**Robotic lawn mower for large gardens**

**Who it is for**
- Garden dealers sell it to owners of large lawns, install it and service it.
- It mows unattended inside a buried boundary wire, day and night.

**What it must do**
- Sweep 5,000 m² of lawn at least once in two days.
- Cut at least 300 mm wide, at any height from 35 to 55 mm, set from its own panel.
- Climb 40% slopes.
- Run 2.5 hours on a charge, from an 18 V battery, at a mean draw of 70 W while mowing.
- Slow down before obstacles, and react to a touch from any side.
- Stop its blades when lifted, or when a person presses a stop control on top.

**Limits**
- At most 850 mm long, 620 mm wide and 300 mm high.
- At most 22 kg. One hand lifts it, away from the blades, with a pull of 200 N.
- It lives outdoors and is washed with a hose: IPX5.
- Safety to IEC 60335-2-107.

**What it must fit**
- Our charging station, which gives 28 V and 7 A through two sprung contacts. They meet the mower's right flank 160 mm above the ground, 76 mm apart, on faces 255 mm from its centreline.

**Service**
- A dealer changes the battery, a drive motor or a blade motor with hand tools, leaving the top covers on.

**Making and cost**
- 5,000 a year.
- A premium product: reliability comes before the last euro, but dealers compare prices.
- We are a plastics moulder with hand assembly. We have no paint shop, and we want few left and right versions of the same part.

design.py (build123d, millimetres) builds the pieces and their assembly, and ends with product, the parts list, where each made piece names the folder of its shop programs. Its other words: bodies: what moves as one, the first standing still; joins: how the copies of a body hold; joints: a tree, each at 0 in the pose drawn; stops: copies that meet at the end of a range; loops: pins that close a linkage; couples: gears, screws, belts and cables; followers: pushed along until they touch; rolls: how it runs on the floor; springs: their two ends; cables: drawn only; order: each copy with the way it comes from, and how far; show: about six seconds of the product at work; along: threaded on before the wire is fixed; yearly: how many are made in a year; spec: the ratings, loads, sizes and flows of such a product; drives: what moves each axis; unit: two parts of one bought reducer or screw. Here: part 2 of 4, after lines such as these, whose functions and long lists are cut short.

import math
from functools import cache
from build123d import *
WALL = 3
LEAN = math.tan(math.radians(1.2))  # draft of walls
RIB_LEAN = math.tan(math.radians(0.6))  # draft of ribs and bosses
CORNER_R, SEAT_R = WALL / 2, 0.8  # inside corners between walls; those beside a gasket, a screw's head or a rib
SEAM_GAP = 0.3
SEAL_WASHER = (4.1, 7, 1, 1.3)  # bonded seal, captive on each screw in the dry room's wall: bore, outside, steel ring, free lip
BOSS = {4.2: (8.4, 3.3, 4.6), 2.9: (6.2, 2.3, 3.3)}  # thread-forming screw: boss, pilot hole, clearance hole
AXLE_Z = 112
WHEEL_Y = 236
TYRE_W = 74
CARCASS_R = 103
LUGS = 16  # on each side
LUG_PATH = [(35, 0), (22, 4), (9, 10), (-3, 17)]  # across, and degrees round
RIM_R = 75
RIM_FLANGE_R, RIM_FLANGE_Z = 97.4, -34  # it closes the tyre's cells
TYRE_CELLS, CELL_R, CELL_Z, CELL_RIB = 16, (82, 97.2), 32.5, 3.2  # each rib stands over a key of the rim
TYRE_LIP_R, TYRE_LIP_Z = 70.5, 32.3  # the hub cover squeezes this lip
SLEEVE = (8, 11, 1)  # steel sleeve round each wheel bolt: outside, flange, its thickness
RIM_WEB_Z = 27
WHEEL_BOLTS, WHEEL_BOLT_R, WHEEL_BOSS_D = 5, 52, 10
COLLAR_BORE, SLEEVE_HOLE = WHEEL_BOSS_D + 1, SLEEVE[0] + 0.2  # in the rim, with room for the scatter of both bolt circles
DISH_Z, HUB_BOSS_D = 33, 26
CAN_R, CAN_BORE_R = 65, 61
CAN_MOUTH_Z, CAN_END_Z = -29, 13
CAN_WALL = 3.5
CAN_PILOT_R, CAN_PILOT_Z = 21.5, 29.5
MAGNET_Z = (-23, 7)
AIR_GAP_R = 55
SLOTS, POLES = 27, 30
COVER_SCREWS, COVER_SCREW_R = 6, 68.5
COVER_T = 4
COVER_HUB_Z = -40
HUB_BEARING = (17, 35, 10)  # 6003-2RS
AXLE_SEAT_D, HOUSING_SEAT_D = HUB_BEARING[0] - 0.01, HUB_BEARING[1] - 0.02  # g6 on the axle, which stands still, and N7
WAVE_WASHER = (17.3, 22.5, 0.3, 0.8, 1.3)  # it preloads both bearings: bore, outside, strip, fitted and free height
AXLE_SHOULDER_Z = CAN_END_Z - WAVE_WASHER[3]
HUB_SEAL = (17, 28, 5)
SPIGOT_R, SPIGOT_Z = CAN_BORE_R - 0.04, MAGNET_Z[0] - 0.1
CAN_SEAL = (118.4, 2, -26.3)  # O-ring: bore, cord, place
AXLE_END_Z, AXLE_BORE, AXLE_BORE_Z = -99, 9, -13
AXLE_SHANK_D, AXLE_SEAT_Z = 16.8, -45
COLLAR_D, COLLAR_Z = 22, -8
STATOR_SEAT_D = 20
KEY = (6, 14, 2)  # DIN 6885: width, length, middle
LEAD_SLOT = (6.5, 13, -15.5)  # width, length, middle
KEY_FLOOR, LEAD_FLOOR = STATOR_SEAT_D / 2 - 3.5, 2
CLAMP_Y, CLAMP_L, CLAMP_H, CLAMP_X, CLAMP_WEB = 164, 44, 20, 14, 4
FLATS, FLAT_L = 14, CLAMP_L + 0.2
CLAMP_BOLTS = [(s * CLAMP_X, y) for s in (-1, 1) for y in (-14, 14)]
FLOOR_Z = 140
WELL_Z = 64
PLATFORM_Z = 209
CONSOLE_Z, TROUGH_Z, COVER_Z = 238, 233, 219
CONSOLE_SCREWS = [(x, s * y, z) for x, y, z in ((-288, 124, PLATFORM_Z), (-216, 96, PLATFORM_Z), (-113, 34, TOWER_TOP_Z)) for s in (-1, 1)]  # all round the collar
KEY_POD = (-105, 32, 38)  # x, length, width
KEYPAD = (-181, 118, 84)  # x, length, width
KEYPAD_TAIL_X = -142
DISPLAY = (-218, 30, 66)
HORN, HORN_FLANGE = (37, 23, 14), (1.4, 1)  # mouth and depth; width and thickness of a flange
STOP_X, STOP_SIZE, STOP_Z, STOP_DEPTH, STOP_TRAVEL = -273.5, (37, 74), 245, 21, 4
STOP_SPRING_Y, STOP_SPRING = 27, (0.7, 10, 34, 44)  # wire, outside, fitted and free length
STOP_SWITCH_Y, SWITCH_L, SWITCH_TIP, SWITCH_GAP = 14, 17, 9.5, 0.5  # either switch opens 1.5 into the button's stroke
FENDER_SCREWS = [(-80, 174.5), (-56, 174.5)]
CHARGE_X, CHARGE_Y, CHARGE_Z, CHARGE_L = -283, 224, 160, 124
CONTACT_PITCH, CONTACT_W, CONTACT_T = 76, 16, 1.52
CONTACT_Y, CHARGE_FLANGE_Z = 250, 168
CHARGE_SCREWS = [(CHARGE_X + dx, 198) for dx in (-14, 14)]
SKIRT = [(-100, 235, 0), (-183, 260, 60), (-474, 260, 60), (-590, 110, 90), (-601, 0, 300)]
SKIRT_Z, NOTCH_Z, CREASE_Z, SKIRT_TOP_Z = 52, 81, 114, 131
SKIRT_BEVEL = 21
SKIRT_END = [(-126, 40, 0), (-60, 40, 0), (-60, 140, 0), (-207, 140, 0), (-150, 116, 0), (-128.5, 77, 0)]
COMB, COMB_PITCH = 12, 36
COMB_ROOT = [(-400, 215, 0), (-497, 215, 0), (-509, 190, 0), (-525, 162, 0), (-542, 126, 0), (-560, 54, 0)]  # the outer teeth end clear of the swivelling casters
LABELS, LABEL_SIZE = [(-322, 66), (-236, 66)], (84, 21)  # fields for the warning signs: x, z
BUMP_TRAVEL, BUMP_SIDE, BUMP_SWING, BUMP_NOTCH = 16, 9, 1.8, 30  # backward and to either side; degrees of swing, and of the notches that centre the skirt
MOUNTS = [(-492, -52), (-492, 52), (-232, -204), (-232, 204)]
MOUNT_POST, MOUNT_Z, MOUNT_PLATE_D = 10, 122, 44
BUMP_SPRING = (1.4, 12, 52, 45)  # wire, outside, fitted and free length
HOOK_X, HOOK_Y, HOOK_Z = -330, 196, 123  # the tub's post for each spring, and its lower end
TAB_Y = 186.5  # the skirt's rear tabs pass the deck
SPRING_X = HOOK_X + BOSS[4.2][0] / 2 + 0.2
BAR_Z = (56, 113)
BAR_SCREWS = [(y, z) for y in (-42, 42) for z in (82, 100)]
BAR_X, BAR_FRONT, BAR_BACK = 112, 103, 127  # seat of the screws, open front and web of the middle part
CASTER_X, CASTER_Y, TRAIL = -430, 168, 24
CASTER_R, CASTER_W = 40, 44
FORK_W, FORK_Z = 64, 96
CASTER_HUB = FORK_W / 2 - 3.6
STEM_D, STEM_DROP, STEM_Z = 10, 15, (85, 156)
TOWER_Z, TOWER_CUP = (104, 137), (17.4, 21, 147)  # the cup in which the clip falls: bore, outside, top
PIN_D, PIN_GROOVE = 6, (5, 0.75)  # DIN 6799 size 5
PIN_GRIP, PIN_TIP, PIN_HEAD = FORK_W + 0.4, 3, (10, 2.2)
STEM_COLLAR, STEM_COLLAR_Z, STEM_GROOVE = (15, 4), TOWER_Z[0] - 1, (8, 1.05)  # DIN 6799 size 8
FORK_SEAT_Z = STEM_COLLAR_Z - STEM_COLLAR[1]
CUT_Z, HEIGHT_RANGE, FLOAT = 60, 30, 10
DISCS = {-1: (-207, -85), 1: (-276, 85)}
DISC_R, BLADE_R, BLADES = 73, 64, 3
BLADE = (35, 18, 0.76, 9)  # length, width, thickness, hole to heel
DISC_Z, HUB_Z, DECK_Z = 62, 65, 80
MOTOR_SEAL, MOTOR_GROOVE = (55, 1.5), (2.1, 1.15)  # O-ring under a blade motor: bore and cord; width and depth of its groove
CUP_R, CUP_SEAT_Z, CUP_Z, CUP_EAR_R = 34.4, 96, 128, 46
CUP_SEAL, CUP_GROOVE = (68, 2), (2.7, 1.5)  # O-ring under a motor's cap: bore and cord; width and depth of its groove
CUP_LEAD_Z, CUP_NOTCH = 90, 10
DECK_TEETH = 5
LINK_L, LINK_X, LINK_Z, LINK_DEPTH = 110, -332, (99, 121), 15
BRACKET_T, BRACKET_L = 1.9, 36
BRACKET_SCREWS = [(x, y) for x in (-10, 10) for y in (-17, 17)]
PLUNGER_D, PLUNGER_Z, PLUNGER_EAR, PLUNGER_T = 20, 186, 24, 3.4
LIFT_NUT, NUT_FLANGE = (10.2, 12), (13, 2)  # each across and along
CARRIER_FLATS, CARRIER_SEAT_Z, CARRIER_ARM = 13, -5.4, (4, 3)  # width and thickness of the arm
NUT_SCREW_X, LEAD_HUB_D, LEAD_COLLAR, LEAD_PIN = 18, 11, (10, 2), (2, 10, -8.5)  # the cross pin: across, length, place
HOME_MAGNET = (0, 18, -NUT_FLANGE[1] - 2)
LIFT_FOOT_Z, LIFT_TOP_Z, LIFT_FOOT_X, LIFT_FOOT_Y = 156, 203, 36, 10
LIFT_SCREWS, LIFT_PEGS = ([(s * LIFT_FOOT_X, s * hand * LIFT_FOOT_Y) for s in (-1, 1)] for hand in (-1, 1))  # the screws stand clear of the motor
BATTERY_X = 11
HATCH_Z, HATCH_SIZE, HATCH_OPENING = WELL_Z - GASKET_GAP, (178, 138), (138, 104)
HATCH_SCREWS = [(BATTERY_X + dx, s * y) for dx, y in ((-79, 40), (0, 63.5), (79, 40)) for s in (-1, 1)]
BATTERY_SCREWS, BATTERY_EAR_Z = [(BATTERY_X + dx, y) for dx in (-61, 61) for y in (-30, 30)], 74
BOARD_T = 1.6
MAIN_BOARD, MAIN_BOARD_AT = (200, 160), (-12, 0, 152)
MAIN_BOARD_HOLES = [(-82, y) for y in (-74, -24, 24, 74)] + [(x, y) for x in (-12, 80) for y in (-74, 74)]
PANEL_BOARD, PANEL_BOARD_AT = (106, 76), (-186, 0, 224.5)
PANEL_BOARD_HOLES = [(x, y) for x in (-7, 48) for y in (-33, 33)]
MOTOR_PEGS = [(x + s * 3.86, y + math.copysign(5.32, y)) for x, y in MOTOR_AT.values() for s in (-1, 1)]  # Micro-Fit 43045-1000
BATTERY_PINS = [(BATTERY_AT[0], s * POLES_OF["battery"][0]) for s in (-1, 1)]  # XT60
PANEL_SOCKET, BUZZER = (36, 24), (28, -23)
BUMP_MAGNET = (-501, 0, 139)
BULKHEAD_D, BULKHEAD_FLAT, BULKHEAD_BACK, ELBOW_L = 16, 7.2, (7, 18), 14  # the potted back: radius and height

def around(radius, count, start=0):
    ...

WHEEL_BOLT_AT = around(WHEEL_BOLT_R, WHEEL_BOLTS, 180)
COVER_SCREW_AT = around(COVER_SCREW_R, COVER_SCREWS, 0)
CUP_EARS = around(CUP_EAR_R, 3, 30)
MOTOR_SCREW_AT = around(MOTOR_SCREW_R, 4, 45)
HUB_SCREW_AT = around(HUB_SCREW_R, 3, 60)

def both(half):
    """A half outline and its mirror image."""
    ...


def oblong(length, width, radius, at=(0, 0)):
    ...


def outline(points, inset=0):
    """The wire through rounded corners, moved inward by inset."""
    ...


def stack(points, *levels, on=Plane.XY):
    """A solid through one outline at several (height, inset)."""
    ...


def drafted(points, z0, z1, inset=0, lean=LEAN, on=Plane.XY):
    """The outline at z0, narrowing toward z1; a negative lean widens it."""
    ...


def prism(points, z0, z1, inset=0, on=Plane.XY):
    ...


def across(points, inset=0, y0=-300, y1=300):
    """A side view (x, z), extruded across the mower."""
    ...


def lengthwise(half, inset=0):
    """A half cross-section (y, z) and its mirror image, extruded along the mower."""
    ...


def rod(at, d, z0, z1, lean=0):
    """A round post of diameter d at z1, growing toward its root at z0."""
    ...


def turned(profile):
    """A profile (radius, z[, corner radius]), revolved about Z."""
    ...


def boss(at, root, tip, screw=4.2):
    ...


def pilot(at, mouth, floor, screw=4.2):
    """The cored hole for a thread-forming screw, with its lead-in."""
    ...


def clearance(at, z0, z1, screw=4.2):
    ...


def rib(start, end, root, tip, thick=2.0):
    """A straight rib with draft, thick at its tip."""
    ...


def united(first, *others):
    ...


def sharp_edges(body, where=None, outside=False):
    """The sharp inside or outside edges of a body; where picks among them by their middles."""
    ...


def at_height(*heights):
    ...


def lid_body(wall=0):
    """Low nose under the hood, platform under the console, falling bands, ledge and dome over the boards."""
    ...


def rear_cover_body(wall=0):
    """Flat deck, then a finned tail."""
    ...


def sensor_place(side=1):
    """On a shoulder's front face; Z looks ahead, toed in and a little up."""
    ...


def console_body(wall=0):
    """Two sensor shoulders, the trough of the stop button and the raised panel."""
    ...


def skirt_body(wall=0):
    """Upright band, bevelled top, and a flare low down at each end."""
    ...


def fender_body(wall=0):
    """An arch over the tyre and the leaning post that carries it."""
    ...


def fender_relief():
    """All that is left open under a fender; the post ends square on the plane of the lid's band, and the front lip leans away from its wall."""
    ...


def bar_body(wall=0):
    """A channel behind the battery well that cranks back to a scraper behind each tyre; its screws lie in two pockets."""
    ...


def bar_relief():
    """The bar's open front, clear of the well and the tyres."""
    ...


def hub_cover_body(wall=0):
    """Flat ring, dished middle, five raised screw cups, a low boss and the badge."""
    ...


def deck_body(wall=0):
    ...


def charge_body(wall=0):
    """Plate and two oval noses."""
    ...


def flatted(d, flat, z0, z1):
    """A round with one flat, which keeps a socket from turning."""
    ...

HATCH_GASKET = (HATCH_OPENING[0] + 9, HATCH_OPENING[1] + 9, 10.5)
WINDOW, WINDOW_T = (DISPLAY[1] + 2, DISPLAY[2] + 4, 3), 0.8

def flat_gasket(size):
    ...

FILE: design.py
def horn_window(side, reach=6):
    """Cut straight ahead through a shoulder's slanted face."""
    mouth = Face(sensor_place(side).location * outline(oblong(*HORN[:2], 8), -0.15))
    return Solid.extrude(Pos(WALL + 1.5, 0, 0) * mouth, (-WALL - 1.5 - reach, 0, 0))


def make_console():
    """Shoulders with their sensor windows, the sleeve of the stop button, and the seat of keypad and display."""
    under, (px, py, pz) = CONSOLE_Z - WALL, PANEL_BOARD_AT
    board = [(px + x, py + y) for x, y in PANEL_BOARD_HOLES]
    stop = oblong(*STOP_SIZE, 6, (STOP_X, 0))
    with BuildPart() as console:
        add(console_body())
        fillet(sharp_edges(console.part, lambda at: abs(at.Y) < KEY_POD[2] and at.Z > PLATFORM_Z + 10), CORNER_R)
        add([console_body(WALL), Pos(0, 0, SEAM_GAP) * lid_body(), Pos(0, 0, SEAM_GAP) * rear_cover_body()], mode=Mode.SUBTRACT)
        add([boss((x, y), 250, z) & console_body(WALL / 2) for x, y, z in CONSOLE_SCREWS] + [boss(at, under + 1, pz + BOARD_T, 2.9) for at in board]
            + [drafted(stop, TROUGH_Z - 1, STOP_Z - 19, -2.6, RIB_LEAN)])
        add([pilot((x, y), z, 250) & console_body(WALL - 0.3) for x, y, z in CONSOLE_SCREWS] + [pilot(at, pz + BOARD_T, under, 2.9) for at in board]
            + [drafted(stop, TROUGH_Z + 1, STOP_Z - 20, -0.45, RIB_LEAN), prism(oblong(*KEYPAD[1:], 5, (KEYPAD[0], 0)), CONSOLE_Z - 0.8, CONSOLE_Z + 1, -0.2)]
            + [prism(oblong(*DISPLAY[1:], 2, (DISPLAY[0], 0)), under - 1, CONSOLE_Z, 1), prism(oblong(2.4, 14, 1, (KEYPAD_TAIL_X, 0)), under - 1, CONSOLE_Z)]
            + [rod((KEY_POD[0], 0), 12.3, under - 4, CONSOLE_Z), horn_window(-1), horn_window(1)], mode=Mode.SUBTRACT)
        # The buzzer sounds through this hole and the keypad's film
        add(rod((px + BUZZER[0], py + BUZZER[1]), 4, under - 1, CONSOLE_Z), mode=Mode.SUBTRACT)
    return console.part


def horn_flare(*sections):
    return Solid.make_loft([Pos(0, 0, z) * outline(oblong(a, b, r)) for z, a, b, r in sections], ruled=True)


def make_sensor_horn():
    """A flange that is glued to the console, the flare, and a seat for the sensor."""
    (length, width, depth), (lip, thick) = HORN, HORN_FLANGE
    with BuildPart() as horn:
        add([drafted(oblong(length, width, 8), 0, thick, -lip), horn_flare((0, length - 0.2, width - 0.2, 8), (-3.6, length - 2.4, width - 1.4, 8), (-depth, 20.4, 20.4, 10))])
        add(rod((0, 0), 19.8, -depth, -depth - 8, RIB_LEAN))
        add(horn_flare((thick, length - 2, width - 2.6, 6.8), (-2.5, length - 5.6, width - 4.4, 6.5), (1.5 - depth, 14.2, 14.2, 7)), mode=Mode.SUBTRACT)
        add([rod((0, 0), 13.6, 2 - depth, -depth - 1), rod((0, 0), 16.1, -depth - 9, -depth, RIB_LEAN)], mode=Mode.SUBTRACT)
    return horn.part


def stop_body(wall=0):
    return stack(oblong(*STOP_SIZE, 6), (-STOP_DEPTH - wall, wall), (-3 - 0.4 * wall, wall + 0.25), (-wall, 3.25 + 0.4 * wall))


def make_stop_button():
    """It rides on two springs over two switches; however it rocks, it pushes one of them 2.5 in."""
    spigots, posts = ([(0, s * y) for s in (-1, 1)] for y in (STOP_SPRING_Y, STOP_SWITCH_Y))
    tip = PLATFORM_Z + SWITCH_TIP + SWITCH_GAP - STOP_Z
    with BuildPart() as button:
        add([stop_body(), prism(oblong(*STOP_SIZE, 6), -STOP_DEPTH, 2 - STOP_DEPTH, -2)])
        add(stop_body(2), mode=Mode.SUBTRACT)
        add([rod(at, 7.4, -1, STOP_TRAVEL - STOP_DEPTH, RIB_LEAN) for at in spigots] + [rod(at, 7, -1, tip, RIB_LEAN) for at in posts])
        add([rod(at, 4.6, -20, -2, RIB_LEAN) for at in spigots] + [rod(at, 4, tip - 1, -2, RIB_LEAN) for at in posts], mode=Mode.SUBTRACT)
    return button.part


def make_power_key():
    """A soft cap over the sealed switch."""
    _, length, width = KEY_POD
    shape = oblong(length - 2, width - 2, 8)
    with BuildPart() as key:
        add(stack(shape, (0, 0), (2.5, 0.2), (4, 1.7)))
        add(rod((0, 0), 19, -1, 2.4, 0.1), mode=Mode.SUBTRACT)
    return key.part


def make_display_window():
    with BuildPart() as window:
        with BuildSketch():
            RectangleRounded(*WINDOW)
        extrude(amount=WINDOW_T)
    return window.part


def make_right_fender():
    """Screwed to the band of the lid from inside."""
    with BuildPart() as fender:
        add(fender_body())
        add([fender_body(WALL), fender_relief()], mode=Mode.SUBTRACT)
        add([boss(at, 230, 175) & fender_body(WALL / 2) for at in FENDER_SCREWS])
        add([lid_body()] + [pilot(at, 176, 236) & fender_body(WALL - 0.6) for at in FENDER_SCREWS], mode=Mode.SUBTRACT)
    return fender.part


def make_left_fender():
    with BuildPart() as fender:
        add(mirror(make_right_fender(), Plane.XZ, mode=Mode.PRIVATE))
    return fender.part


def make_charge_block():
    """Two noses, each with a strip that the station wipes as the mower drives in."""
    contacts = [Plane((CHARGE_X + s * CONTACT_PITCH / 2, 0, CHARGE_Z), x_dir=(1, 0, 0), z_dir=(0, 1, 0)) for s in (-1, 1)]
    flange = Plane((CHARGE_X, 0, CHARGE_FLANGE_Z + WALL / 2), x_dir=(1, 0, 0), z_dir=(0, 1, 0))
    with BuildPart() as block:
        add(charge_body())
        add(charge_body(2.5), mode=Mode.SUBTRACT)
        # Each strip sits in a fin, ahead of a ramp that opens the station's contacts
        add([drafted(oblong(35, 5.2, 2.3), CHARGE_Y + 14, CONTACT_Y, on=on) for on in contacts]
            + [Solid.make_loft([on.offset(y).location * outline(oblong(w, h, 1, (x, 0))) for y, w, h, x in ((CONTACT_Y - 1, 6.6, 4.2, 13.8), (CONTACT_Y + 6, 3, 3, 12.4))]) for on in contacts]
            + [stack(oblong(40, WALL, 0), (CHARGE_Y + 1, -0.3), (CHARGE_SCREWS[0][1] - 6, 0.05), on=flange)])
        add([stack(oblong(CONTACT_W, CONTACT_T, 0), (CHARGE_Y + 10, -0.2), (CONTACT_Y - 3, 0), (CONTACT_Y + 0.01, 0), on=on) for on in contacts]
            + [prism([(x - 2.7, y - 8, 0), (x + 2.7, y - 8, 0), (x + 2.4, y + 2.4, 2.3), (x - 2.4, y + 2.4, 2.3)], CHARGE_FLANGE_Z - 1, CHARGE_FLANGE_Z + 4) for x, y in CHARGE_SCREWS], mode=Mode.SUBTRACT)
    return block.part


CONTACT = [(10, 0, 0), (10, 5.5, 1.5), (-16, 5.5, 4), (-16, 0, 0), (-CONTACT_W / 2 - 0.02, 0, 0.8), (-CONTACT_W / 2 - 0.02, -20, 0), (-4, -26, 1), (4, -26, 1), (CONTACT_W / 2 + 0.02, -20, 0), (CONTACT_W / 2 + 0.02, 0, 0.8)]
CONTACT_HOLE = (0, -21.5, 2.5)


def make_charge_strip():
    """A flat contact with a tang for its wire."""
    with BuildPart() as strip:
        add(prism(CONTACT, 0, CONTACT_T))
        with Locations(CONTACT_HOLE[:2]):
            Hole(CONTACT_HOLE[2] / 2)
    return strip.part


# ================================================================ skirt and rear bar
def skirt_notch():
    """The raised front edge, which lets long grass into the comb."""
    return prism([(232, SKIRT_Z - 6, 0), (204, NOTCH_Z, 12), (-204, NOTCH_Z, 12), (-232, SKIRT_Z - 6, 0)], -700, -486, on=Plane.YZ)


def label_fields():
    side = SKIRT[1][1]
    return [drafted(oblong(*LABEL_SIZE, 3, at), side, side + 2, 0.8, -0.5, Plane.XZ) for at in LABELS]


def mount_window(at):
    """The room in which a post of the tub moves. The springs seat the post in the notch at its rear."""
    r, slope = MOUNT_POST / 2 + 0.05, math.radians(BUMP_NOTCH)
    tip, side = r / math.cos(slope), BUMP_SIDE + r
    return [(at[0] + u, at[1] + v, r) for u, v, _ in both([(tip, 0, 0), (tip - side * math.tan(slope), side, 0), (-BUMP_TRAVEL - r, side, 0)])]


def make_skirt():
    """The bumper floats on four posts. A knock from ahead or from a side moves it against two springs, and its magnet leaves the bump sensor."""
    under, tab = SKIRT_TOP_Z - WALL, SPRING_X + BUMP_SPRING[2]
    comb = [(k - (COMB - 1) / 2) * COMB_PITCH for k in range(COMB)]
    opening = [(-90, 235, 0), (-213, 235, 0), (-213, TAB_Y, 4), (tab, TAB_Y, 2), (tab, HOOK_Y + 10, 4), (-292, 235, 10), (-440, 235, 30), (-539, 80, 5), (-466, 80, 8)]
    teeth = stack(both(SKIRT), (SKIRT_Z, 11), (SKIRT_Z + 15, 0.4), (NOTCH_Z + 0.5, -0.5), (NOTCH_Z + 1, 1.5), (CREASE_Z - 0.7, 1.8), (SKIRT_TOP_Z - 1.5, SKIRT_BEVEL + 1))
    teeth -= stack(both(COMB_ROOT), (SKIRT_Z - 1, 0), (SKIRT_Z + 14, 4), (NOTCH_Z - 4, 14), (SKIRT_TOP_Z, 14.6)) + drafted(oblong(450, 560, 0, (-265, 0)), SKIRT_Z - 2, SKIRT_TOP_Z + 1, lean=RIB_LEAN)
    ridges = Pos(-1.3, 0, 0.3) * (skirt_body() - skirt_body(WALL * 0.8))
    with BuildPart() as skirt:
        add(skirt_body())
        add([skirt_body(WALL), across(SKIRT_END), skirt_notch()], mode=Mode.SUBTRACT)
        add([rib((-620, y), (-480, y), SKIRT_TOP_Z, SKIRT_Z, 2.2) & teeth for y in comb])
        add([rib((-620, y), (-490, y), NOTCH_Z + 0.6, SKIRT_TOP_Z + 2, 2.4) & ridges & drafted(both(SKIRT), NOTCH_Z, SKIRT_TOP_Z - 0.2, -5) for y in comb])
        add(prism(both(opening), under - 0.5, SKIRT_TOP_Z + 1), mode=Mode.SUBTRACT)
        # The collar of each window rests on a mount plate; each rear tab has a hole for a spring's hook
        add([drafted(mount_window(at), MOUNT_Z, under + 1, -2.6, -RIB_LEAN) for at in MOUNTS] + [rod(BUMP_MAGNET, 10, under + 1, BUMP_MAGNET[2], LEAN)])
        add([drafted(mount_window(at), MOUNT_Z, SKIRT_TOP_Z + 1, lean=-RIB_LEAN) for at in MOUNTS] + [rod((tab + 5.5, s * HOOK_Y), 3, under - 1, SKIRT_TOP_Z + 1) for s in (-1, 1)]
            + [rod(BUMP_MAGNET, 5.9, BUMP_MAGNET[2] + 1, BUMP_MAGNET[2] - 3), rod(BUMP_MAGNET, 5, under - 1, BUMP_MAGNET[2] - 5, LEAN)], mode=Mode.SUBTRACT)
        add(label_fields(), mode=Mode.SUBTRACT)
    return skirt.part


def make_mount_plate():
    # Screwed under a post of the tub, it carries the skirt
    with BuildPart() as plate:
        with BuildSketch():
            Circle(MOUNT_PLATE_D / 2)
        extrude(amount=BRACKET_T)
        Hole(BOSS[4.2][2] / 2)
    return plate.part


def make_rear_bar():
    """A ribbed channel that guards the tail and scrapes the tyres."""
    with BuildPart() as bar:
        add(bar_body())
        add(bar_body(WALL), mode=Mode.SUBTRACT)
        add([Plane.YZ * rib((s * y, BAR_Z[0] - 3), (s * y, BAR_Z[1] + 3), 155, 100, 1.8) & bar_body(WALL / 2) for y in (76, 116, 160, 204, 232) for s in (-1, 1)])
        add([bar_relief()] + [Plane.YZ * clearance(at, BAR_X - 1, BAR_X + 4) for at in BAR_SCREWS], mode=Mode.SUBTRACT)
    return bar.part


# ================================================================ drive wheel
def lug(side, hand):
    """One curved bar of the chevron tread."""
    sections = []
    for k, (z, angle) in enumerate(LUG_PATH):
        root, top, foot, crest = (CARCASS_R - 8, AXLE_Z - 1, 13.5, 2.2) if k == 0 else (CARCASS_R - 5, AXLE_Z - 0.05, 12.5, 2.6)
        sections.append(Rot(0, 0, hand * angle) * Pos(0, 0, side * z) * outline([(root, -foot, 0), (top, -crest, 0), (top, crest, 0), (root, foot, 0)]))
    return Solid.make_loft(sections)


def rim_barrel(tight=0):
    """The keyed drum inside a tyre; with tight, the tyre's own bore."""
    foot, top, r = RIM_FLANGE_Z - 1, RIM_WEB_Z + WALL, RIM_R + WALL - tight
    drum = turned([(0, foot), (r + WALL, foot), (r + WALL, RIM_FLANGE_Z), (r + 0.8, RIM_FLANGE_Z, CORNER_R), (r - 0.2, top, 1.5), (0, top)])
    key = stack(oblong(3, 1.8, 0, (r, 0)), (RIM_WEB_Z - 1, 0), (foot, -0.6))
    return united(drum, *(Rot(0, 0, 360 * k / TYRE_CELLS) * key for k in range(TYRE_CELLS)))


def tyre_hollow():
    """The bore with its lip, the seat of the rim's flange, and the cells that leave a skin under the tread."""
    half, (inner, outer), draft = TYRE_W / 2 + 1, CELL_R, RIB_LEAN * (CELL_Z - RIM_FLANGE_Z)
    cells = turned([(inner, RIM_FLANGE_Z - 1), (outer, RIM_FLANGE_Z - 1), (outer - draft, CELL_Z, 3), (inner + draft, CELL_Z, 3)])
    cells = cells.cut(*(Rot(0, 0, 360 * k / TYRE_CELLS) * rib((inner - 2, 0), (outer + 2, 0), CELL_Z + 1, RIM_FLANGE_Z - 2, CELL_RIB) for k in range(TYRE_CELLS)))
    mouth = turned([(0, RIM_WEB_Z), (TYRE_LIP_R, RIM_WEB_Z), (TYRE_LIP_R, TYRE_LIP_Z + 0.2), (RIM_R, TYRE_LIP_Z + 0.2), (RIM_R + 0.15, half), (0, half)])
    return united(rim_barrel(0.3), mouth, rod((0, 0), 2 * RIM_FLANGE_R + 0.2, -half, RIM_FLANGE_Z, LEAN), *cells.solids())


def tyre_tread(hand):
    """The outside of a tyre; hand turns the chevrons."""
    half = TYRE_W / 2
    carcass = turned([(0, -half), (CARCASS_R - 3, -half, 7), (CARCASS_R + 0.4, 0, 150), (CARCASS_R - 3, half, 7), (0, half)])
    return carcass.fuse(*(Rot(0, 0, 360 * (k + (side + 1) / 4) / LUGS) * bar for side in (-1, 1) for bar in [lug(side, hand)] for k in range(LUGS)))


def make_left_tyre():
    with BuildPart() as tyre:
        add(tyre_tread(1))
        add(tyre_hollow(), mode=Mode.SUBTRACT)
    return tyre.part


def make_right_tyre():
    with BuildPart() as tyre:
        add(tyre_tread(-1))
        add(tyre_hollow(), mode=Mode.SUBTRACT)
    return tyre.part

def make_rim():
    # A flanged drum for the tyre. The motor's pilot centres it, its collars guide it over the five bosses, and the clamped sleeves take the torque
    back, collar = RIM_FLANGE_Z - 2.5, RIM_WEB_Z - 4
    with BuildPart() as rim:
        add([rim_barrel(), rod((0, 0), 2 * RIM_FLANGE_R, back, RIM_FLANGE_Z)])
        add(turned([(0, back), (RIM_R + 1.3, back), (RIM_R + 0.8, back + 0.5), (RIM_R - 0.2, RIM_WEB_Z, CORNER_R), (0, RIM_WEB_Z)]), mode=Mode.SUBTRACT)
        add([Rot(0, 0, 36 * k + 18) * rib((CAN_PILOT_R + 5, 0), (RIM_R + 1, 0), RIM_WEB_Z + 1, RIM_WEB_Z - 7) for k in range(10)] + [rod(at, COLLAR_BORE + 4.4, RIM_WEB_Z + 1, collar, LEAN) for at in WHEEL_BOLT_AT])
        add([rod(at, COLLAR_BORE, collar - 1, RIM_WEB_Z, 0.05) for at in WHEEL_BOLT_AT], mode=Mode.SUBTRACT)
        Hole(CAN_PILOT_R + 0.15)
        with Locations(*WHEEL_BOLT_AT):
            Hole(SLEEVE_HOLE / 2)
    return rim.part


def tyre_seat():
    """Where the hub cover's edge lies on the tyre's lip."""
    return ring(2 * TYRE_LIP_R - 1, 2 * RIM_R + 8, RIM_WEB_Z, TYRE_LIP_Z)


def make_hub_cover():
    """It lies under the flanges of five steel sleeves, which take the preload of the wheel bolts."""
    _, flange, thick = SLEEVE
    with BuildPart() as cover:
        add(hub_cover_body())
        add([hub_cover_body(2.5), tyre_seat()], mode=Mode.SUBTRACT)
        add([rod(at, 17, TYRE_W / 2 - 1, DISH_Z - WALL, LEAN) for at in WHEEL_BOLT_AT] + [rod(at, 15, TYRE_W / 2 - 2, TYRE_W / 2 + 1) for at in WHEEL_BOLT_AT])
        add([rod(at, flange + 0.3, TYRE_W / 2 + 4, DISH_Z - thick, 0.08) for at in WHEEL_BOLT_AT], mode=Mode.SUBTRACT)
        with Locations(*WHEEL_BOLT_AT):
            Cylinder(SLEEVE_HOLE / 2, 100, mode=Mode.SUBTRACT)
    return cover.part


def housing_casting(stock=0):
    """The rotor's cup with its ears and wheel bosses; with stock on the faces that are turned."""
    mouth, top, seat, bore = CAN_MOUTH_Z - stock, CAN_END_Z + CAN_WALL, HOUSING_SEAT_D / 2 - stock, CAN_BORE_R - stock
    floor, taper = CAN_END_Z + HUB_BEARING[2], 0.02 * bool(stock)
    cup = turned([(CAN_R + 0.9, mouth), (CAN_R - 0.2, top, 4), (CAN_PILOT_R + 1.6, top, 1.5), (CAN_PILOT_R + 1.2, RIM_WEB_Z), (CAN_PILOT_R, RIM_WEB_Z), (CAN_PILOT_R - 0.2, CAN_PILOT_Z, 1), (0, CAN_PILOT_Z),
                  (0, floor + 2.5), (14, floor + 2.5, 0.8), (14.3, floor - stock), (seat - 10 * taper, floor - stock), (seat, CAN_END_Z + 0.5), (seat + 0.5, CAN_END_Z), (bore - 2.4 + stock, CAN_END_Z, 1.5),
                  (bore - 2 + stock, MAGNET_Z[1] - stock), (bore - 36 * taper, MAGNET_Z[1] - stock), (bore, mouth + 0.8), (bore + 0.5, mouth)])
    ears = [Rot(0, 0, 360 * k / COVER_SCREWS) * drafted([(63, -7, 0), (73.2, -4.4, 4), (73.2, 4.4, 4), (63, 7, 0)], mouth, CAN_MOUTH_Z + 7, lean=0.04) for k in range(COVER_SCREWS)]
    return united(cup, *ears, *(rod(at, WHEEL_BOSS_D, top - 1, RIM_WEB_Z, 0.05) for at in WHEEL_BOLT_AT))


WHEEL_TAP = (4.2, 11.4, 9.7)  # drill, its depth, thread depth


def make_motor_housing():
    # The turning cup of the hub motor, with the seats of magnet ring and outer bearing
    drill, depth, thread = WHEEL_TAP
    with BuildPart() as housing:
        add(housing_casting())
        add([Pos(*at, RIM_WEB_Z) * turned([(0, 0), (2.5, 0), (2.5, -thread), (drill / 2, -thread), (drill / 2, -depth), (0, -depth - 0.3 * drill)]) for at in WHEEL_BOLT_AT], mode=Mode.SUBTRACT)
        with Locations(*COVER_SCREW_AT):
            Cylinder(2, 2 * -CAN_MOUTH_Z + 2, mode=Mode.SUBTRACT)
    return housing.part


def cover_casting(stock=0):
    """The inner cover with its spigot and bearing hub; with stock on the faces that are turned."""
    back, face, end, taper = CAN_MOUTH_Z - COVER_T, CAN_MOUTH_Z + stock, SPIGOT_Z, 0.035 * bool(stock)
    spigot, seat, seal = SPIGOT_R + stock, HOUSING_SEAT_D / 2 - stock, HUB_SEAL[1] / 2 - stock
    shoulder = MAGNET_Z[0] - HUB_BEARING[2] + stock
    disc = turned([(seal - 8 * taper, COVER_HUB_Z), (19.6, COVER_HUB_Z, 1), (21, back, 1.5), (CAN_R + 0.7, back, 1), (CAN_R + 0.9, face), (spigot + 6 * taper, face), (spigot, end - 0.6), (spigot - 0.6, end),
                   (spigot - 4.6 - stock, end), (spigot - 5 - stock, back + CAN_WALL - 0.5, 1), (22, back + CAN_WALL - 0.5, 1), (21.5, end), (seat + 0.5, end), (seat, end - 0.5), (seat - 9 * taper, shoulder), (seal, shoulder)])
    ears = [Rot(0, 0, 360 * k / COVER_SCREWS) * drafted([(63, -7, 0), (73.2, -4.4, 4), (73.2, 4.4, 4), (63, 7, 0)], face, back, lean=0.04) for k in range(COVER_SCREWS)]
    return united(disc, *ears).cut(*(rod(at, 4.4, back - 1, face + 1, 0.035) for at in COVER_SCREW_AT))


SEAL_GROOVE = (CAN_BORE_R - 1.6, 2.65)  # root radius, width


def make_motor_cover():
    # It closes the cup and holds the inner bearing, the shaft seal and the encoder ring
    root, width = SEAL_GROOVE
    with BuildPart() as cover:
        add(cover_casting())
        with BuildSketch(Plane.XY.offset(CAN_SEAL[2] - width / 2)):
            Circle(CAN_BORE_R + 1)
            Circle(root, mode=Mode.SUBTRACT)
        extrude(amount=width, mode=Mode.SUBTRACT)
    return cover.part


def make_axle():
    """Hollow at its inner end for the motor's lead; keyed to the stator, and held by its flats."""
    r, shank, bore, collar, seat = (d / 2 for d in (AXLE_SEAT_D, AXLE_SHANK_D, AXLE_BORE, COLLAR_D, STATOR_SEAT_D))
    end = CAN_END_Z + HUB_BEARING[2]
    with BuildPart() as axle:
        add(turned([(bore, AXLE_END_Z), (shank - 0.8, AXLE_END_Z), (shank, AXLE_END_Z + 0.8), (shank, AXLE_SEAT_Z), (r, AXLE_SEAT_Z + 0.5), (r, MAGNET_Z[0]), (collar, MAGNET_Z[0]),
                    (collar, COLLAR_Z), (seat, COLLAR_Z), (seat, AXLE_SHOULDER_Z - 0.5), (seat - 0.5, AXLE_SHOULDER_Z), (r, AXLE_SHOULDER_Z), (r, end - 0.5), (r - 0.5, end),
                    (0, end), (0, AXLE_BORE_Z + 0.3 * AXLE_BORE), (bore, AXLE_BORE_Z)]))
        with Locations(*[(0, s * (FLATS / 2 + 2), CLAMP_Y - WHEEL_Y) for s in (-1, 1)]):
            Box(2 * collar, 4, FLAT_L, mode=Mode.SUBTRACT)
        for (width, length, middle), floor in ((KEY, KEY_FLOOR), (LEAD_SLOT, LEAD_FLOOR)):
            with BuildSketch(Plane((0, floor, middle), x_dir=(0, 0, 1), z_dir=(0, 1, 0))):
                SlotOverall(length, width)
            extrude(amount=collar, mode=Mode.SUBTRACT)
    return axle.part


def clamp_pockets():
    """They leave five ribs from bolt to bolt across the clamp's back."""
    return [drafted(oblong(length, 5.6, 2, (0, s * y)), FLATS / 2 + CLAMP_WEB, CLAMP_H + 1, lean=-0.04) for length, y in ((31, 5), (14, 15)) for s in (-1, 1)]


def make_axle_clamp():
    """Two of these, face to face, squeeze the axle's flats; the axle lies along Y at z = 0."""
    seat, r = FLATS / 2, HUB_BEARING[0] / 2
    with BuildPart() as clamp:
        add(drafted(oblong(2 * CLAMP_X + 13, CLAMP_L, 6.5), seat, CLAMP_H, lean=0.04))
        add([rod(at, 10.4, seat + 1, 0.4, 0.05) for at in CLAMP_BOLTS] + [stack(oblong(4, 26, 1, (s * (r + 2.4), 0)), (0.4, 0), (seat + 1, -0.35)) for s in (-1, 1)])
        add(clamp_pockets() + [rod(at, 5.5, 0, CLAMP_H + 1, 0.03) for at in CLAMP_BOLTS], mode=Mode.SUBTRACT)
    return clamp.part


# ================================================================ caster
def make_caster_fork():
    """Moulded over the knurled foot of its stem; z = 0 is the underside of the stem's collar."""
    half, top, axle, foot = FORK_W / 2, FORK_Z - FORK_SEAT_Z, CASTER_R - FORK_SEAT_Z, STEM_Z[0] - FORK_SEAT_Z
    side = [(-14, top, 0), (TRAIL + 11, top, 0), (TRAIL + 9.5, axle - 9, 8), (TRAIL - 6, axle - 9, 9), (-13.6, top - 12, 10)]
    with BuildPart() as fork:
        add(drafted(oblong(53, FORK_W, 3, (TRAIL / 2 + 0.5, 0)), top, axle - 20, -0.6, RIB_LEAN) & across(side))
        add(stack(oblong(80, FORK_W - 6.4, 0, (TRAIL / 2, 0)), (axle - 20, -0.2), (top - 4, 0.6)), mode=Mode.SUBTRACT)
        add([rod((0, 0), 16, top - 1, foot - 2.5, LEAN), rod((0, 0), 16, top - 1, 0, LEAN)]
            + [rib((0, s * 7), (0, s * (half - 2)), top - 1, top - 11) for s in (-1, 1)] + [rib((7, 0), (TRAIL + 9, 0), top - 1, top - 10)])
        add(Pos(0, 0, -FORK_SEAT_Z) * stem_body(), mode=Mode.SUBTRACT)
        with Locations((TRAIL, 0, axle)):
            Cylinder(PIN_D / 2 + 0.1, 2 * FORK_W, rotation=(90, 0, 0), mode=Mode.SUBTRACT)
    return fork.part


def caster_body(wall=0):
    half = CASTER_W / 2
    return turned([(0, -wall), (CASTER_R - wall, -wall), (CASTER_R - 0.4 - wall, 11 - 0.3 * wall, 20 - wall), (CASTER_R - 11 - 0.3 * wall, half - wall, 9 - wall), (0, half - wall)])


def make_caster_half():
    """Two are welded face to face by ultrasound, each with its peg in the socket of the other."""
    half, hub = CASTER_W / 2, CASTER_HUB
    with BuildPart() as shell:
        add(caster_body())
        add(caster_body(WALL), mode=Mode.SUBTRACT)
        add([rod((0, 0), 11.6, half - 1, 0, RIB_LEAN), rod((0, 0), 11.6, half - 1, hub, LEAN), rod((-22, 0), 7, half - 1, 0, RIB_LEAN), rod((22, 0), 3, half - 1, -4, RIB_LEAN)]
            + [Rot(0, 0, turn) * rib((5, 0), (CASTER_R, 0), half, 0.5, 1.6) & caster_body(WALL / 2) for turn in (45, 135, 225, 315)])
        add([rod((0, 0), PIN_D + 0.2, -1, hub + 1, 0.009), rod((-22, 0), 2.9, -1, half - WALL, RIB_LEAN)], mode=Mode.SUBTRACT)
    return shell.part


STEM_GROOVE_Z = TOWER_Z[1] + 1 + STEM_DROP


def stem_body():
    (low, high), r, (wide, thick), (groove, width) = STEM_Z, STEM_D / 2 - 0.04, STEM_COLLAR, STEM_GROOVE
    under, top, clip = STEM_COLLAR_Z - thick, STEM_COLLAR_Z, STEM_GROOVE_Z
    return turned([(0, low), (r - 0.6, low), (r, low + 0.8), (r, under), (wide / 2, under, 0.5), (wide / 2, top, 0.5), (r, top), (r, clip), (groove / 2, clip), (groove / 2, clip + width),
                   (r, clip + width), (r, high - 0.8), (r - 0.6, high), (0, high)])


def make_caster_stem():
    # It swivels in two bushes and drops when the nose is lifted
    with BuildPart() as stem:
        add(stem_body())
    return stem.part


def make_pivot_pin():
    # The axle of a caster wheel, or a pivot of the deck links
    r, (groove, width), (wide, high), end = PIN_D / 2, PIN_GROOVE, PIN_HEAD, -PIN_GRIP - PIN_TIP
    with BuildPart() as pin:
        add(turned([(0, high), (wide / 2, high, 0.8), (wide / 2, 0), (r, 0), (r, -PIN_GRIP), (groove / 2, -PIN_GRIP), (groove / 2, -PIN_GRIP - width), (r, -PIN_GRIP - width),
                    (r, end + 0.6), (r - 0.5, end), (0, end)]))
    return pin.part


# ================================================================ cutting deck
def deck_relief():
    """Open below the skirt, but for the guard teeth along each side."""
    gaps = [(-60, CUT_Z + 2, 0)]
    for k in range(DECK_TEETH):
        x = -152 - 39 * k
        gaps += [(x + 13, CUT_Z + 2, 0), (x + 3.6, 40, 0), (x - 3.6, 40, 0), (x - 13, CUT_Z + 2, 0)]
    return across(gaps + [(-330, CUT_Z + 2, 0), (-352, CUT_Z + 9, 0), (-420, CUT_Z + 9, 0), (-420, 30, 0), (-60, 30, 0)])


def lead_notch(top, grown=0):
    """Open at the top, so that a blade motor is set down with the grommet on its lead."""
    half, floor = CUP_NOTCH / 2 + grown, CUP_LEAD_Z - CUP_NOTCH / 2 - grown
    return prism([(half + 0.4, top, 0), (-half - 0.4, top, 0), (-half, floor, half - 0.5), (half, floor, half - 0.5)], -CUP_R - 8, 3 - CUP_R, on=Plane.YZ)


def make_deck():
    """It carries both blade motors, each in a cup, and guards the discs."""
    root, pivot, seal, (wide, deep) = DECK_Z - 1, LINK_X + LINK_L, sum(MOTOR_SEAL) / 2, MOTOR_GROOVE
    ribs = [((-150, -30), (-150, 165)), ((-345, 60), (-345, 130)), ((-300, -165), (-300, -42)), ((-350, -42), (-243, -42)), ((-243, 42), (-130, 42)),
            ((-335, 152), (-135, 152)), ((-335, -152), (-135, -152)), ((-140, -152), (-140, -30)), ((-243, -62), (-243, 70)), ((-201, -49), (-201, 152))]
    cup = turned([(CUP_R - 0.2, root), (CUP_R + WALL + 0.2, root), (CUP_R + WALL, CUP_SEAT_Z), (CUP_R, CUP_SEAT_Z)])
    ears = [boss(at, root, CUP_SEAT_Z) for at in CUP_EARS] + [Rot(0, 0, 30 + 120 * k) * rib((CUP_R + 2, 0), (CUP_EAR_R - 3, 0), root, CUP_SEAT_Z - 1) for k in range(3)]
    with BuildPart() as deck:
        add(deck_body())
        add([deck_body(WALL), deck_relief()], mode=Mode.SUBTRACT)
        add([Pos(*at) * cup for at in DISCS.values()])
        fillet(sharp_edges(deck.part, at_height(DECK_Z)), CORNER_R)
        add([rib(a, b, root, DECK_Z + 7) for a, b in ribs] + [Pos(*at) * ear for at in DISCS.values() for ear in ears])
        for at in DISCS.values():
            add(Pos(*at, DECK_Z) * turned([(seal - wide / 2, 0), (seal - wide / 2 + 0.05, -deep), (seal + wide / 2 - 0.05, -deep), (seal + wide / 2, 0)]), mode=Mode.SUBTRACT)
            add([Pos(*at) * hollow for hollow in (lead_notch(CUP_SEAT_Z + 1), *(pilot(ear, CUP_SEAT_Z, DECK_Z) for ear in CUP_EARS))], mode=Mode.SUBTRACT)
            with Locations(at):
                Cylinder(18, 200, mode=Mode.SUBTRACT)
                with Locations(*MOTOR_SCREW_AT):
                    Cylinder(2.3, 200, mode=Mode.SUBTRACT)
        with Locations(*[(pivot + x, y) for x, y in BRACKET_SCREWS]):
            Cylinder(2.25, 200, mode=Mode.SUBTRACT)
    return deck.part


def make_motor_cap():
    # Its spigot enters the deck's cup, and its O-ring seals on the cup's edge and the grommet
    r, high, (wide, deep) = CUP_R - 0.2, CUP_Z - CUP_SEAT_Z, CUP_GROOVE
    with BuildPart() as cap:
        add(turned([(r - 2.3, -2), (r - 0.5, -2), (r, -1.4), (r, deep), (r + wide - 0.05, deep), (r + wide, 0), (r + 4.8, 0), (r + 4.7, 4), (r + 0.2, 4), (r - 0.3, high, 6), (0, high), (0, high - 2.6), (r - 2.9, high - 2.6, 3.4)]))
        add([Rot(0, 0, 30 + 120 * k) * drafted([(r + 3, -7, 0), (CUP_EAR_R + 5, -5, 4), (CUP_EAR_R + 5, 5, 4), (r + 3, 7, 0)], 0, WALL) for k in range(3)])
        with Locations(*CUP_EARS):
            Hole(BOSS[4.2][2] / 2)
    return cap.part


def make_disc():
    # Three posts carry the blades; the upright ring keeps grass from the spindle
    pivots, seat = around(BLADE_R, BLADES), CUT_Z + 1.2
    with BuildPart() as disc:
        add(turned([(6.1, DISC_Z), (DISC_R - 0.1, DISC_Z, 1.5), (DISC_R, HUB_Z + 3), (DISC_R - 2, HUB_Z + 3), (DISC_R - 2.2, HUB_Z), (33.6, HUB_Z), (33.3, DECK_Z - 5), (31.5, DECK_Z - 5), (31.2, HUB_Z), (6.1, HUB_Z)]))
        add([rod(at, 10, HUB_Z - 1, seat + 9.5, LEAN) for at in pivots] + [rod(at, 11, DISC_Z + 1, seat) for at in pivots]
            + [Rot(0, 0, 60 * k) * rib((33, 0), (BLADE_R - 4 if k % 2 == 0 else DISC_R - 1, 0), HUB_Z - 1, HUB_Z + 2.8, 1.8) for k in range(6)])
        add([rod(at, 5, seat - 1, seat + 7) for at in pivots] + [rod(at, 4.5, DISC_Z - 1, HUB_Z + 1) for at in HUB_SCREW_AT], mode=Mode.SUBTRACT)
    return disc.part


BLADE_HOLE, BLADE_LAND, BLADE_BEVEL = 6.3, 0.1, 20
BLADE_SCREW_L, BLADE_SCREW_HEAD, BLADE_SHOULDER, BLADE_SCREW_KEY = 6, (10, 4), (6, 1.4), (3, 2)  # each across and along
BLADE_SCREW_NECK = (3, 1.1)


def make_blade():
    """Bevelled on both edges, so that the discs cut in either direction."""
    length, width, thick, heel = BLADE
    run = (thick - BLADE_LAND) / math.tan(math.radians(BLADE_BEVEL))
    with BuildPart() as blade:
        with BuildSketch():
            with Locations((length / 2 - heel, 0)):
                RectangleRounded(length, width, 2)
            Circle(BLADE_HOLE / 2, mode=Mode.SUBTRACT)
        extrude(amount=thick)
        add(lengthwise([(width / 2, -1, 0), (width / 2, BLADE_LAND, 0), (width / 2 - 2 * run, 2 * thick - BLADE_LAND, 0)]), mode=Mode.INTERSECT)
    return blade.part


def make_blade_screw():
    """Its shoulder tightens on the insert and leaves the blade free; z = 0 is the shoulder's end."""
    (wide, top), (shoulder, free), (flats, deep), end = BLADE_SCREW_HEAD, BLADE_SHOULDER, BLADE_SCREW_KEY, -BLADE_SCREW_L
    neck, relief = BLADE_SCREW_NECK
    with BuildPart() as screw:
        add(turned([(0, top), (wide / 2, top, 1), (wide / 2, free), (shoulder / 2, free), (shoulder / 2, 0), (neck / 2, 0), (neck / 2, -relief), (2, -relief), (2, end + 0.4), (1.6, end), (0, end)]))
        with BuildSketch(Plane.XY.offset(top)):
            RegularPolygon(flats / 2, 6, major_radius=False)
        extrude(amount=-deep, mode=Mode.SUBTRACT)
    return screw.part


BRACKET_BEND, BRACKET_BORE = 2, PIN_D + 0.1
BRACKET_HOLES = [z - DECK_Z for z in LINK_Z]
BRACKET_TIP, BRACKET_KNEE, BRACKET_ROUND = 7.5, 10, 6


def make_link_bracket():
    # One hangs under the tub and one stands on the deck
    half, top = FORK_W / 2, BRACKET_HOLES[1] + BRACKET_TIP
    channel = [(half, top, 0), (half, 0, BRACKET_BEND + BRACKET_T), (-half, 0, BRACKET_BEND + BRACKET_T), (-half, top, 0),
               (BRACKET_T - half, top, 0), (BRACKET_T - half, BRACKET_T, BRACKET_BEND), (half - BRACKET_T, BRACKET_T, BRACKET_BEND), (half - BRACKET_T, top, 0)]
    with BuildPart() as bracket:
        add(prism(channel, -BRACKET_L, BRACKET_L, on=Plane.YZ))
        add(across([(BRACKET_L / 2, -1, 0), (BRACKET_L / 2, BRACKET_KNEE, 0), (BRACKET_TIP, top, BRACKET_ROUND), (-BRACKET_TIP, top, BRACKET_ROUND), (-BRACKET_L / 2, BRACKET_KNEE, 0), (-BRACKET_L / 2, -1, 0)]), mode=Mode.INTERSECT)
        with Locations(*BRACKET_SCREWS):
            Cylinder(2.3, 10, mode=Mode.SUBTRACT)
        with Locations(*[(0, 0, z) for z in BRACKET_HOLES]):
            Cylinder(BRACKET_BORE / 2, 2 * FORK_W, rotation=(90, 0, 0), mode=Mode.SUBTRACT)
    return bracket.part


LINK_W, LINK_EYE = FORK_W - 2 * BRACKET_T - 0.6, 9
LINK_KNOTS = (7, LINK_L / 2, LINK_L - 7)  # where the crossed ribs meet the arms
LINK_BUSH, LINK_BORE = (8, 8), PIN_D + 0.6  # outside and length of a bush; the shoulder that it is pressed against


def link_rib(start, end, thick):
    """Its upper half, drafted from the link's middle plane."""
    a, b = Vector(*start), Vector(*end)
    return stack(oblong((b - a).length, thick, 0), (0, 0), (LINK_DEPTH / 2, 0.15), on=Plane((a + b) / 2, x_dir=b - a, z_dir=(0, 0, 1)))


def make_link():
    # Two make the parallelogram that keeps the deck level; their crossed ribs keep it from rolling
    arm, knots = LINK_W / 2 - LINK_EYE / 2, LINK_KNOTS
    with BuildPart() as link:
        add([link_rib((4.6, s * arm), (LINK_L - 4.6, s * arm), 4.4) for s in (-1, 1)])
        add([link_rib((start, -s * arm), (end, s * arm), 3.2) for start, end in zip(knots, knots[1:]) for s in (-1, 1)])
        fillet(sharp_edges(link.part, lambda at: knots[0] < at.X < knots[-1]), SEAT_R)
        mirror(about=Plane.XY)
        with Locations(*[(x, s * arm) for x in (0, LINK_L) for s in (-1, 1)]):
            Cylinder(LINK_DEPTH / 2 - 0.1, LINK_EYE, rotation=(90, 0, 0))
            Cylinder(LINK_BORE / 2, LINK_EYE, rotation=(90, 0, 0), mode=Mode.SUBTRACT)
        with Locations(*[(x, s * (LINK_W - LINK_BUSH[1]) / 2) for x in (0, LINK_L) for s in (-1, 1)]):
            Cylinder(LINK_BUSH[0] / 2, LINK_BUSH[1], rotation=(90, 0, 0), mode=Mode.SUBTRACT)
    return link.part


PIN_SLOT = (11.2, PIN_D + 0.2)
NUT_SCREWS = [(s * NUT_SCREW_X, 0) for s in (-1, 1)]
NUT_FLOOR_Z = PLUNGER_Z - LIFT_NUT[1] - FLOAT


def hexagon(flats):
    return [(x, y, 0) for x, y in around(flats / math.sqrt(3), 6)]


def arm_slot():
    """In the plunger's side, for the arm of the nut carrier."""
    return drafted(oblong(CARRIER_ARM[0] + 0.6, 10, 0, (0, 9)), PLUNGER_Z - NUT_FLANGE[1] - CARRIER_ARM[1] - FLOAT - 0.3, PLUNGER_Z + 1, lean=-RIB_LEAN)


def make_plunger():
    """It hangs on the lift nut and carries the deck's upper pin in a slot; a bump can push it up off the nut. It stays round in the wiper at any height."""
    r, pin, top, on = PLUNGER_D / 2, LINK_Z[1], PLUNGER_Z, Plane.XZ
    with BuildPart() as plunger:
        add(turned([(0, pin + 3.6), (r - 0.8, pin + 3.6), (r, pin + 4.8), (r, PLUNGER_Z), (0, PLUNGER_Z)]))
        add(stack([(8.8, pin + 4.4, 0), (-8.8, pin + 4.4, 0), (-8.8, pin - 6.5, 4), (8.8, pin - 6.5, 4)], (-2, 0.05), (0, 0), (2, 0.05), on=on))
        add(prism([(-11, top, 0), (11, top, 0), (11, top - PLUNGER_T + 0.15, 0), (0, top - PLUNGER_T, 0), (-11, top - PLUNGER_T + 0.15, 0)], -PLUNGER_EAR, PLUNGER_EAR, on=Plane.YZ))
        add([rod(at, 6.4, top, top - 9.5) for at in NUT_SCREWS])
        add([prism(oblong(*PIN_SLOT, 3, (0, pin)), -3, 3, on=on), drafted(hexagon(CARRIER_FLATS + 0.3), NUT_FLOOR_Z, PLUNGER_Z + 1, lean=-RIB_LEAN),
             rod((0, 0), 12.2, NUT_FLOOR_Z + 1, pin + 6.6, RIB_LEAN), arm_slot()] + [pilot(at, PLUNGER_Z, PLUNGER_Z - 8.3, 2.9) for at in NUT_SCREWS], mode=Mode.SUBTRACT)
    return plunger.part


def make_nut_carrier():
    # Pressed on the lift nut's knurl, it keeps the nut from turning and holds the home magnet; z = 0 is the nut's top
    (d, length), (wide, thick), top, (_, reach, seat) = LIFT_NUT, CARRIER_ARM, -NUT_FLANGE[1], HOME_MAGNET
    with BuildPart() as carrier:
        add([drafted(hexagon(CARRIER_FLATS), top, -length, lean=RIB_LEAN), prism(oblong(wide, reach - 6, 0, (0, reach / 2 + 2)), top - thick, top), rod((0, reach), 9, top - thick, top)])
        add([turned([(0, -length), (d / 2 + 0.15, -length), (d / 2 + 0.05, CARRIER_SEAT_Z), (d / 2 - 0.04, CARRIER_SEAT_Z), (d / 2 - 0.04, top - 0.4), (d / 2 + 0.3, top), (0, top)]),
             rod((0, reach), 6.15, seat, top + 1)], mode=Mode.SUBTRACT)
    return carrier.part


NUT_PLATE = oblong(2 * NUT_SCREW_X + 10, 19, 4)


def make_nut_plate():
    # It lies on the lift nut and hands the weight of the deck to it
    with BuildPart() as plate:
        add(prism(NUT_PLATE, 0, BRACKET_T))
        Hole(LEAD_HUB_D / 2 + 0.2)
        with Locations(*NUT_SCREWS):
            Hole(BOSS[2.9][2] / 2)
    return plate.part


LIFT_SHAFT_HOLE = 9
LIFT_W, LIFT_INSIDE, LIFT_END, LIFT_MOTOR_SCREWS = 32, PLUNGER_EAR + 0.3, LIFT_FOOT_X + 7, [(x, y) for x in (-7, 9) for y in (-10.5, 10.5)]


def make_lift_bracket():
    """A hat; its legs keep the plunger from turning. z = 0 is the top."""
    inner, drop, t, r = LIFT_INSIDE, LIFT_FOOT_Z - LIFT_TOP_Z, BRACKET_T, BRACKET_BEND
    out = [(LIFT_END, drop + t, 0), (inner + t, drop + t, r), (inner + t, 0, r + t)]
    under = [(inner, -t, r), (inner, drop, r + t), (LIFT_END, drop, 0)]
    with BuildPart() as bracket:
        add(across(out + [(-x, z, c) for x, z, c in reversed(under + out)] + under, 0, -LIFT_W / 2, LIFT_W / 2))
        Cylinder(LIFT_SHAFT_HOLE / 2, 10, mode=Mode.SUBTRACT)
        with Locations(*LIFT_MOTOR_SCREWS):
            Cylinder(1.7, 10, mode=Mode.SUBTRACT)
        with Locations(*LIFT_SCREWS, *LIFT_PEGS):
            Cylinder(2.3, 200, mode=Mode.SUBTRACT)
    return bracket.part


# ================================================================ battery hatch and boards
def make_hatch():
    # It carries the battery and closes the well from below
    with BuildPart() as hatch:
        add(prism(oblong(*HATCH_SIZE, 12, (BATTERY_X, 0)), HATCH_Z - WALL, HATCH_Z))
        add([rod(at, 8.4, HATCH_Z - 1, WELL_Z) for at in HATCH_SCREWS] + [boss(at, HATCH_Z - 1, BATTERY_EAR_Z) for at in BATTERY_SCREWS]
            + [rib((BATTERY_X - 62, y), (BATTERY_X + 62, y), HATCH_Z - 1, WELL_Z + 1) for y in (-44, -15, 15, 44)]
            + [stack(oblong(*HATCH_OPENING, 6, (BATTERY_X, 0)), (HATCH_Z - 1, 0.3), (WELL_Z + 0.8, 0.45)) - stack(oblong(*HATCH_OPENING, 6, (BATTERY_X, 0)), (HATCH_Z - 2, 2.3), (WELL_Z + 2, 2.1))])
        add([clearance(at, HATCH_Z - 4, WELL_Z + 1) for at in HATCH_SCREWS] + [pilot(at, BATTERY_EAR_Z, HATCH_Z) for at in BATTERY_SCREWS], mode=Mode.SUBTRACT)
    return hatch.part


def make_hatch_gasket():
    return flat_gasket(HATCH_GASKET)


def bare_board(size, holes, *more):
    """Screw holes, and more as (diameter, places)."""
    with BuildPart() as board:
        with BuildSketch():
            RectangleRounded(*size, 4)
            with Locations(*holes):
                Circle(1.6, mode=Mode.SUBTRACT)
            for d, spots in more:
                with Locations(*spots):
                    Circle(d / 2, mode=Mode.SUBTRACT)
        extrude(amount=BOARD_T)
    return board.part


def make_main_board():
    return bare_board(MAIN_BOARD, MAIN_BOARD_HOLES, (3, MOTOR_PEGS), (4.5, BATTERY_PINS))


def make_panel_board():
    return bare_board(PANEL_BOARD, PANEL_BOARD_HOLES)


# ================================================================ bought parts, modelled simply
def screw(d, length, head, high, drive, point=0.0):
    """Shank along -Z; drive is the width of a hexagon socket, or 0 for a cross recess in a pan head."""
    tip = (0.1 * d, -length) if point else (0.38 * d, -length)
    crown = [(head / 2, high - 0.4), (head / 2 - 0.4, high)] if drive else [(head / 2, 0.52 * high), (0.32 * head, high)]
    with BuildPart() as part:
        add(turned([(0, -length), tip, (d / 2, (point or 0.12 * d) - length), (d / 2, 0), (head / 2, 0), *crown, (0, high)]))
        with BuildSketch(Plane.XY.offset(high)):
            if drive:
                RegularPolygon(drive / 2, 6, major_radius=False)
            else:
                Rectangle(0.5 * head, 0.12 * head)
                Rectangle(0.12 * head, 0.5 * head)
        extrude(amount=-0.55 * high, mode=Mode.SUBTRACT)
    return part.part


def ring(bore, outside, z0, z1):
    return turned([(bore / 2, z0), (outside / 2, z0), (outside / 2, z1), (bore / 2, z1)])


def grommet(bore, *holes):
    """One hole in the middle, or one at each place given."""
    plug = turned([(0, -5), (4.2, -5), (5.4, -3.4), (5.4, -3), (5, -3), (5, 0), (6.4, 0), (6.4, 2, 1), (0, 2)])
    return plug.cut(*(rod(at, bore, -6, 3) for at in holes or [(0, 0)]))


def e_clip(groove, outside, thick):
    with BuildPart() as clip:
        with BuildSketch():
            Circle(outside / 2)
            Circle(groove / 2, mode=Mode.SUBTRACT)
            Polygon((0, -0.42 * groove), (outside, -0.5 * groove), (outside, 0.5 * groove), (0, 0.42 * groove), align=None, mode=Mode.SUBTRACT)
        extrude(amount=thick)
    return clip.part


def make_lock_nut():
    with BuildPart() as nut:
        with BuildSketch():
            RegularPolygon(3.5, 6, major_radius=False)
        extrude(amount=3.2)
        add(rod((0, 0), 6.2, 3, 5))
        Hole(2)
    return nut.part


def make_wave_washer():
    """Four waves at their free height."""
    bore, outside, strip, fitted, free = WAVE_WASHER
    crest, trough = (fitted + free) / 2 - strip, (fitted - free) / 2
    wave = [(-12, crest), (-9.3, crest), (-7.4, trough), (-6.6, trough), (-1.5, crest), (1.5, crest), (6.6, trough), (7.4, trough), (9.3, crest), (12, crest)]
    return across([(x, z, 0) for x, z in wave] + [(x, z + strip, 0) for x, z in reversed(wave)], 0, -12, 12) & ring(bore, outside, -1, 2)


def make_lead_grommet():
    """Moulded on a blade motor's lead, with a lip on each side of the deck's cup."""
    lips = [ring(2 * r, 2 * r + 2.6, DECK_Z, CUP_SEAT_Z - 2.4) & lead_notch(CUP_SEAT_Z, 1.5) for r in (CUP_R - 1.4, CUP_R + WALL + 0.1)]
    core = ring(2 * CUP_R - 0.6, 2 * (CUP_R + WALL) + 0.6, DECK_Z, CUP_SEAT_Z - 2.4) + ring(2 * CUP_R, 2 * (CUP_R + WALL), DECK_Z, CUP_SEAT_Z + 0.2)
    return united(core & lead_notch(CUP_SEAT_Z + 1, 0.3), *lips) - Plane((0, 0, CUP_LEAD_Z), z_dir=(-1, 0, 0)) * rod((0, 0), 4.5, 0, CUP_R + 9)


def make_bulkhead_socket():
    """Its flange lies on the tub's floor at z = 0, with an O-ring under it; a short lead leaves the side of its potted back."""
    r, top = BULKHEAD_BACK
    with BuildPart() as socket:
        add([turned([(0, 0), (10, 0), (10, 2.5), (r, 2.5), (r, top, 1), (0, top)]), flatted(BULKHEAD_D, BULKHEAD_FLAT, -8, 0), flatted(14, 6, -17, -7)])
    return socket.part


def make_bulkhead_plug():
    """An elbow with a latching sleeve; its lead leaves along -X at the height of the axles."""
    lead_z = AXLE_Z - FLOOR_Z - WALL
    with BuildPart() as plug:
        add([turned([(0, lead_z - 6), (7.5, lead_z - 6, 3), (7.5, -21), (10, -21, 1), (10, -8.5, 1), (0, -8.5)]), Plane((0, 0, lead_z), z_dir=(-1, 0, 0)) * rod((0, 0), 9, 0, ELBOW_L)])
        add(flatted(13.96, 6, -17, -8), mode=Mode.SUBTRACT)
    return plug.part


def make_sealing_washer():
    bore, outside, steel, lip = SEAL_WASHER
    proud = (lip - steel) / 2
    return turned([(bore / 2, proud), (2.7, proud), (2.7, 0), (outside / 2, 0), (outside / 2, -steel), (2.7, -steel), (2.7, -steel - proud), (bore / 2, -steel - proud)])


def panel_nut(d, flats, high):
    with BuildPart() as nut:
        add(prism(hexagon(flats), 0, high))
        Hole(d / 2)
    return nut.part


def make_stop_switch():
    with BuildPart() as switch:
        add(turned([(0, -SWITCH_L), (6, -SWITCH_L), (6, 0), (7.5, 0), (7.5, 1.5), (3.05, 1.5), (3.05, -8), (0, -8)]))
    return switch.part


def make_slot_liner():
    width, length, middle = LEAD_SLOT
    with BuildPart() as liner:
        with BuildSketch(Plane((0, AXLE_BORE / 2 + 0.5, middle), x_dir=(0, 0, 1), z_dir=(0, 1, 0))):
            SlotOverall(length - 0.04, width - 0.04)
            offset(amount=-0.6, mode=Mode.SUBTRACT)
        extrude(amount=5.5)
    return liner.part


def make_stator():
    """Hub with keyway, web, laminated core and its coils."""
    low, high, core, bore = MAGNET_Z[0] + 1, MAGNET_Z[1] - 1, AIR_GAP_R - 0.5, (STATOR_SEAT_D - 0.03) / 2
    with BuildPart() as stator:
        add(turned([(bore, COLLAR_Z), (30, COLLAR_Z), (30, low), (39, low), (39, high), (30, high), (30, COLLAR_Z + 5), (17, COLLAR_Z + 5), (17, CAN_END_Z - 2), (bore, CAN_END_Z - 2)]))
        with BuildSketch(Plane.XY.offset(low)):
            Circle(core)
            Circle(core - 2.5, mode=Mode.SUBTRACT)
            with PolarLocations(core, SLOTS, 180 / SLOTS):
                Rectangle(8, 2.2, mode=Mode.SUBTRACT)
        extrude(amount=high - low)
        with Locations((0, 0, (low + high) / 2)), PolarLocations(45.4, SLOTS):
            Box(13.6, 8.2, high - low + 7)
        with Locations((0, STATOR_SEAT_D / 2, 0)):
            Box(KEY[0] + 0.05, 5.6, 40, mode=Mode.SUBTRACT)
    return stator.part


def make_magnet_ring():
    low, high = MAGNET_Z
    with BuildPart() as rotor:
        add(ring(2 * AIR_GAP_R + 5.6, 2 * CAN_BORE_R - 0.1, low, high))
        with Locations((0, 0, (low + high) / 2)), PolarLocations(AIR_GAP_R + 1.5, POLES):
            Box(3, 10, high - low - 2)
    return rotor.part
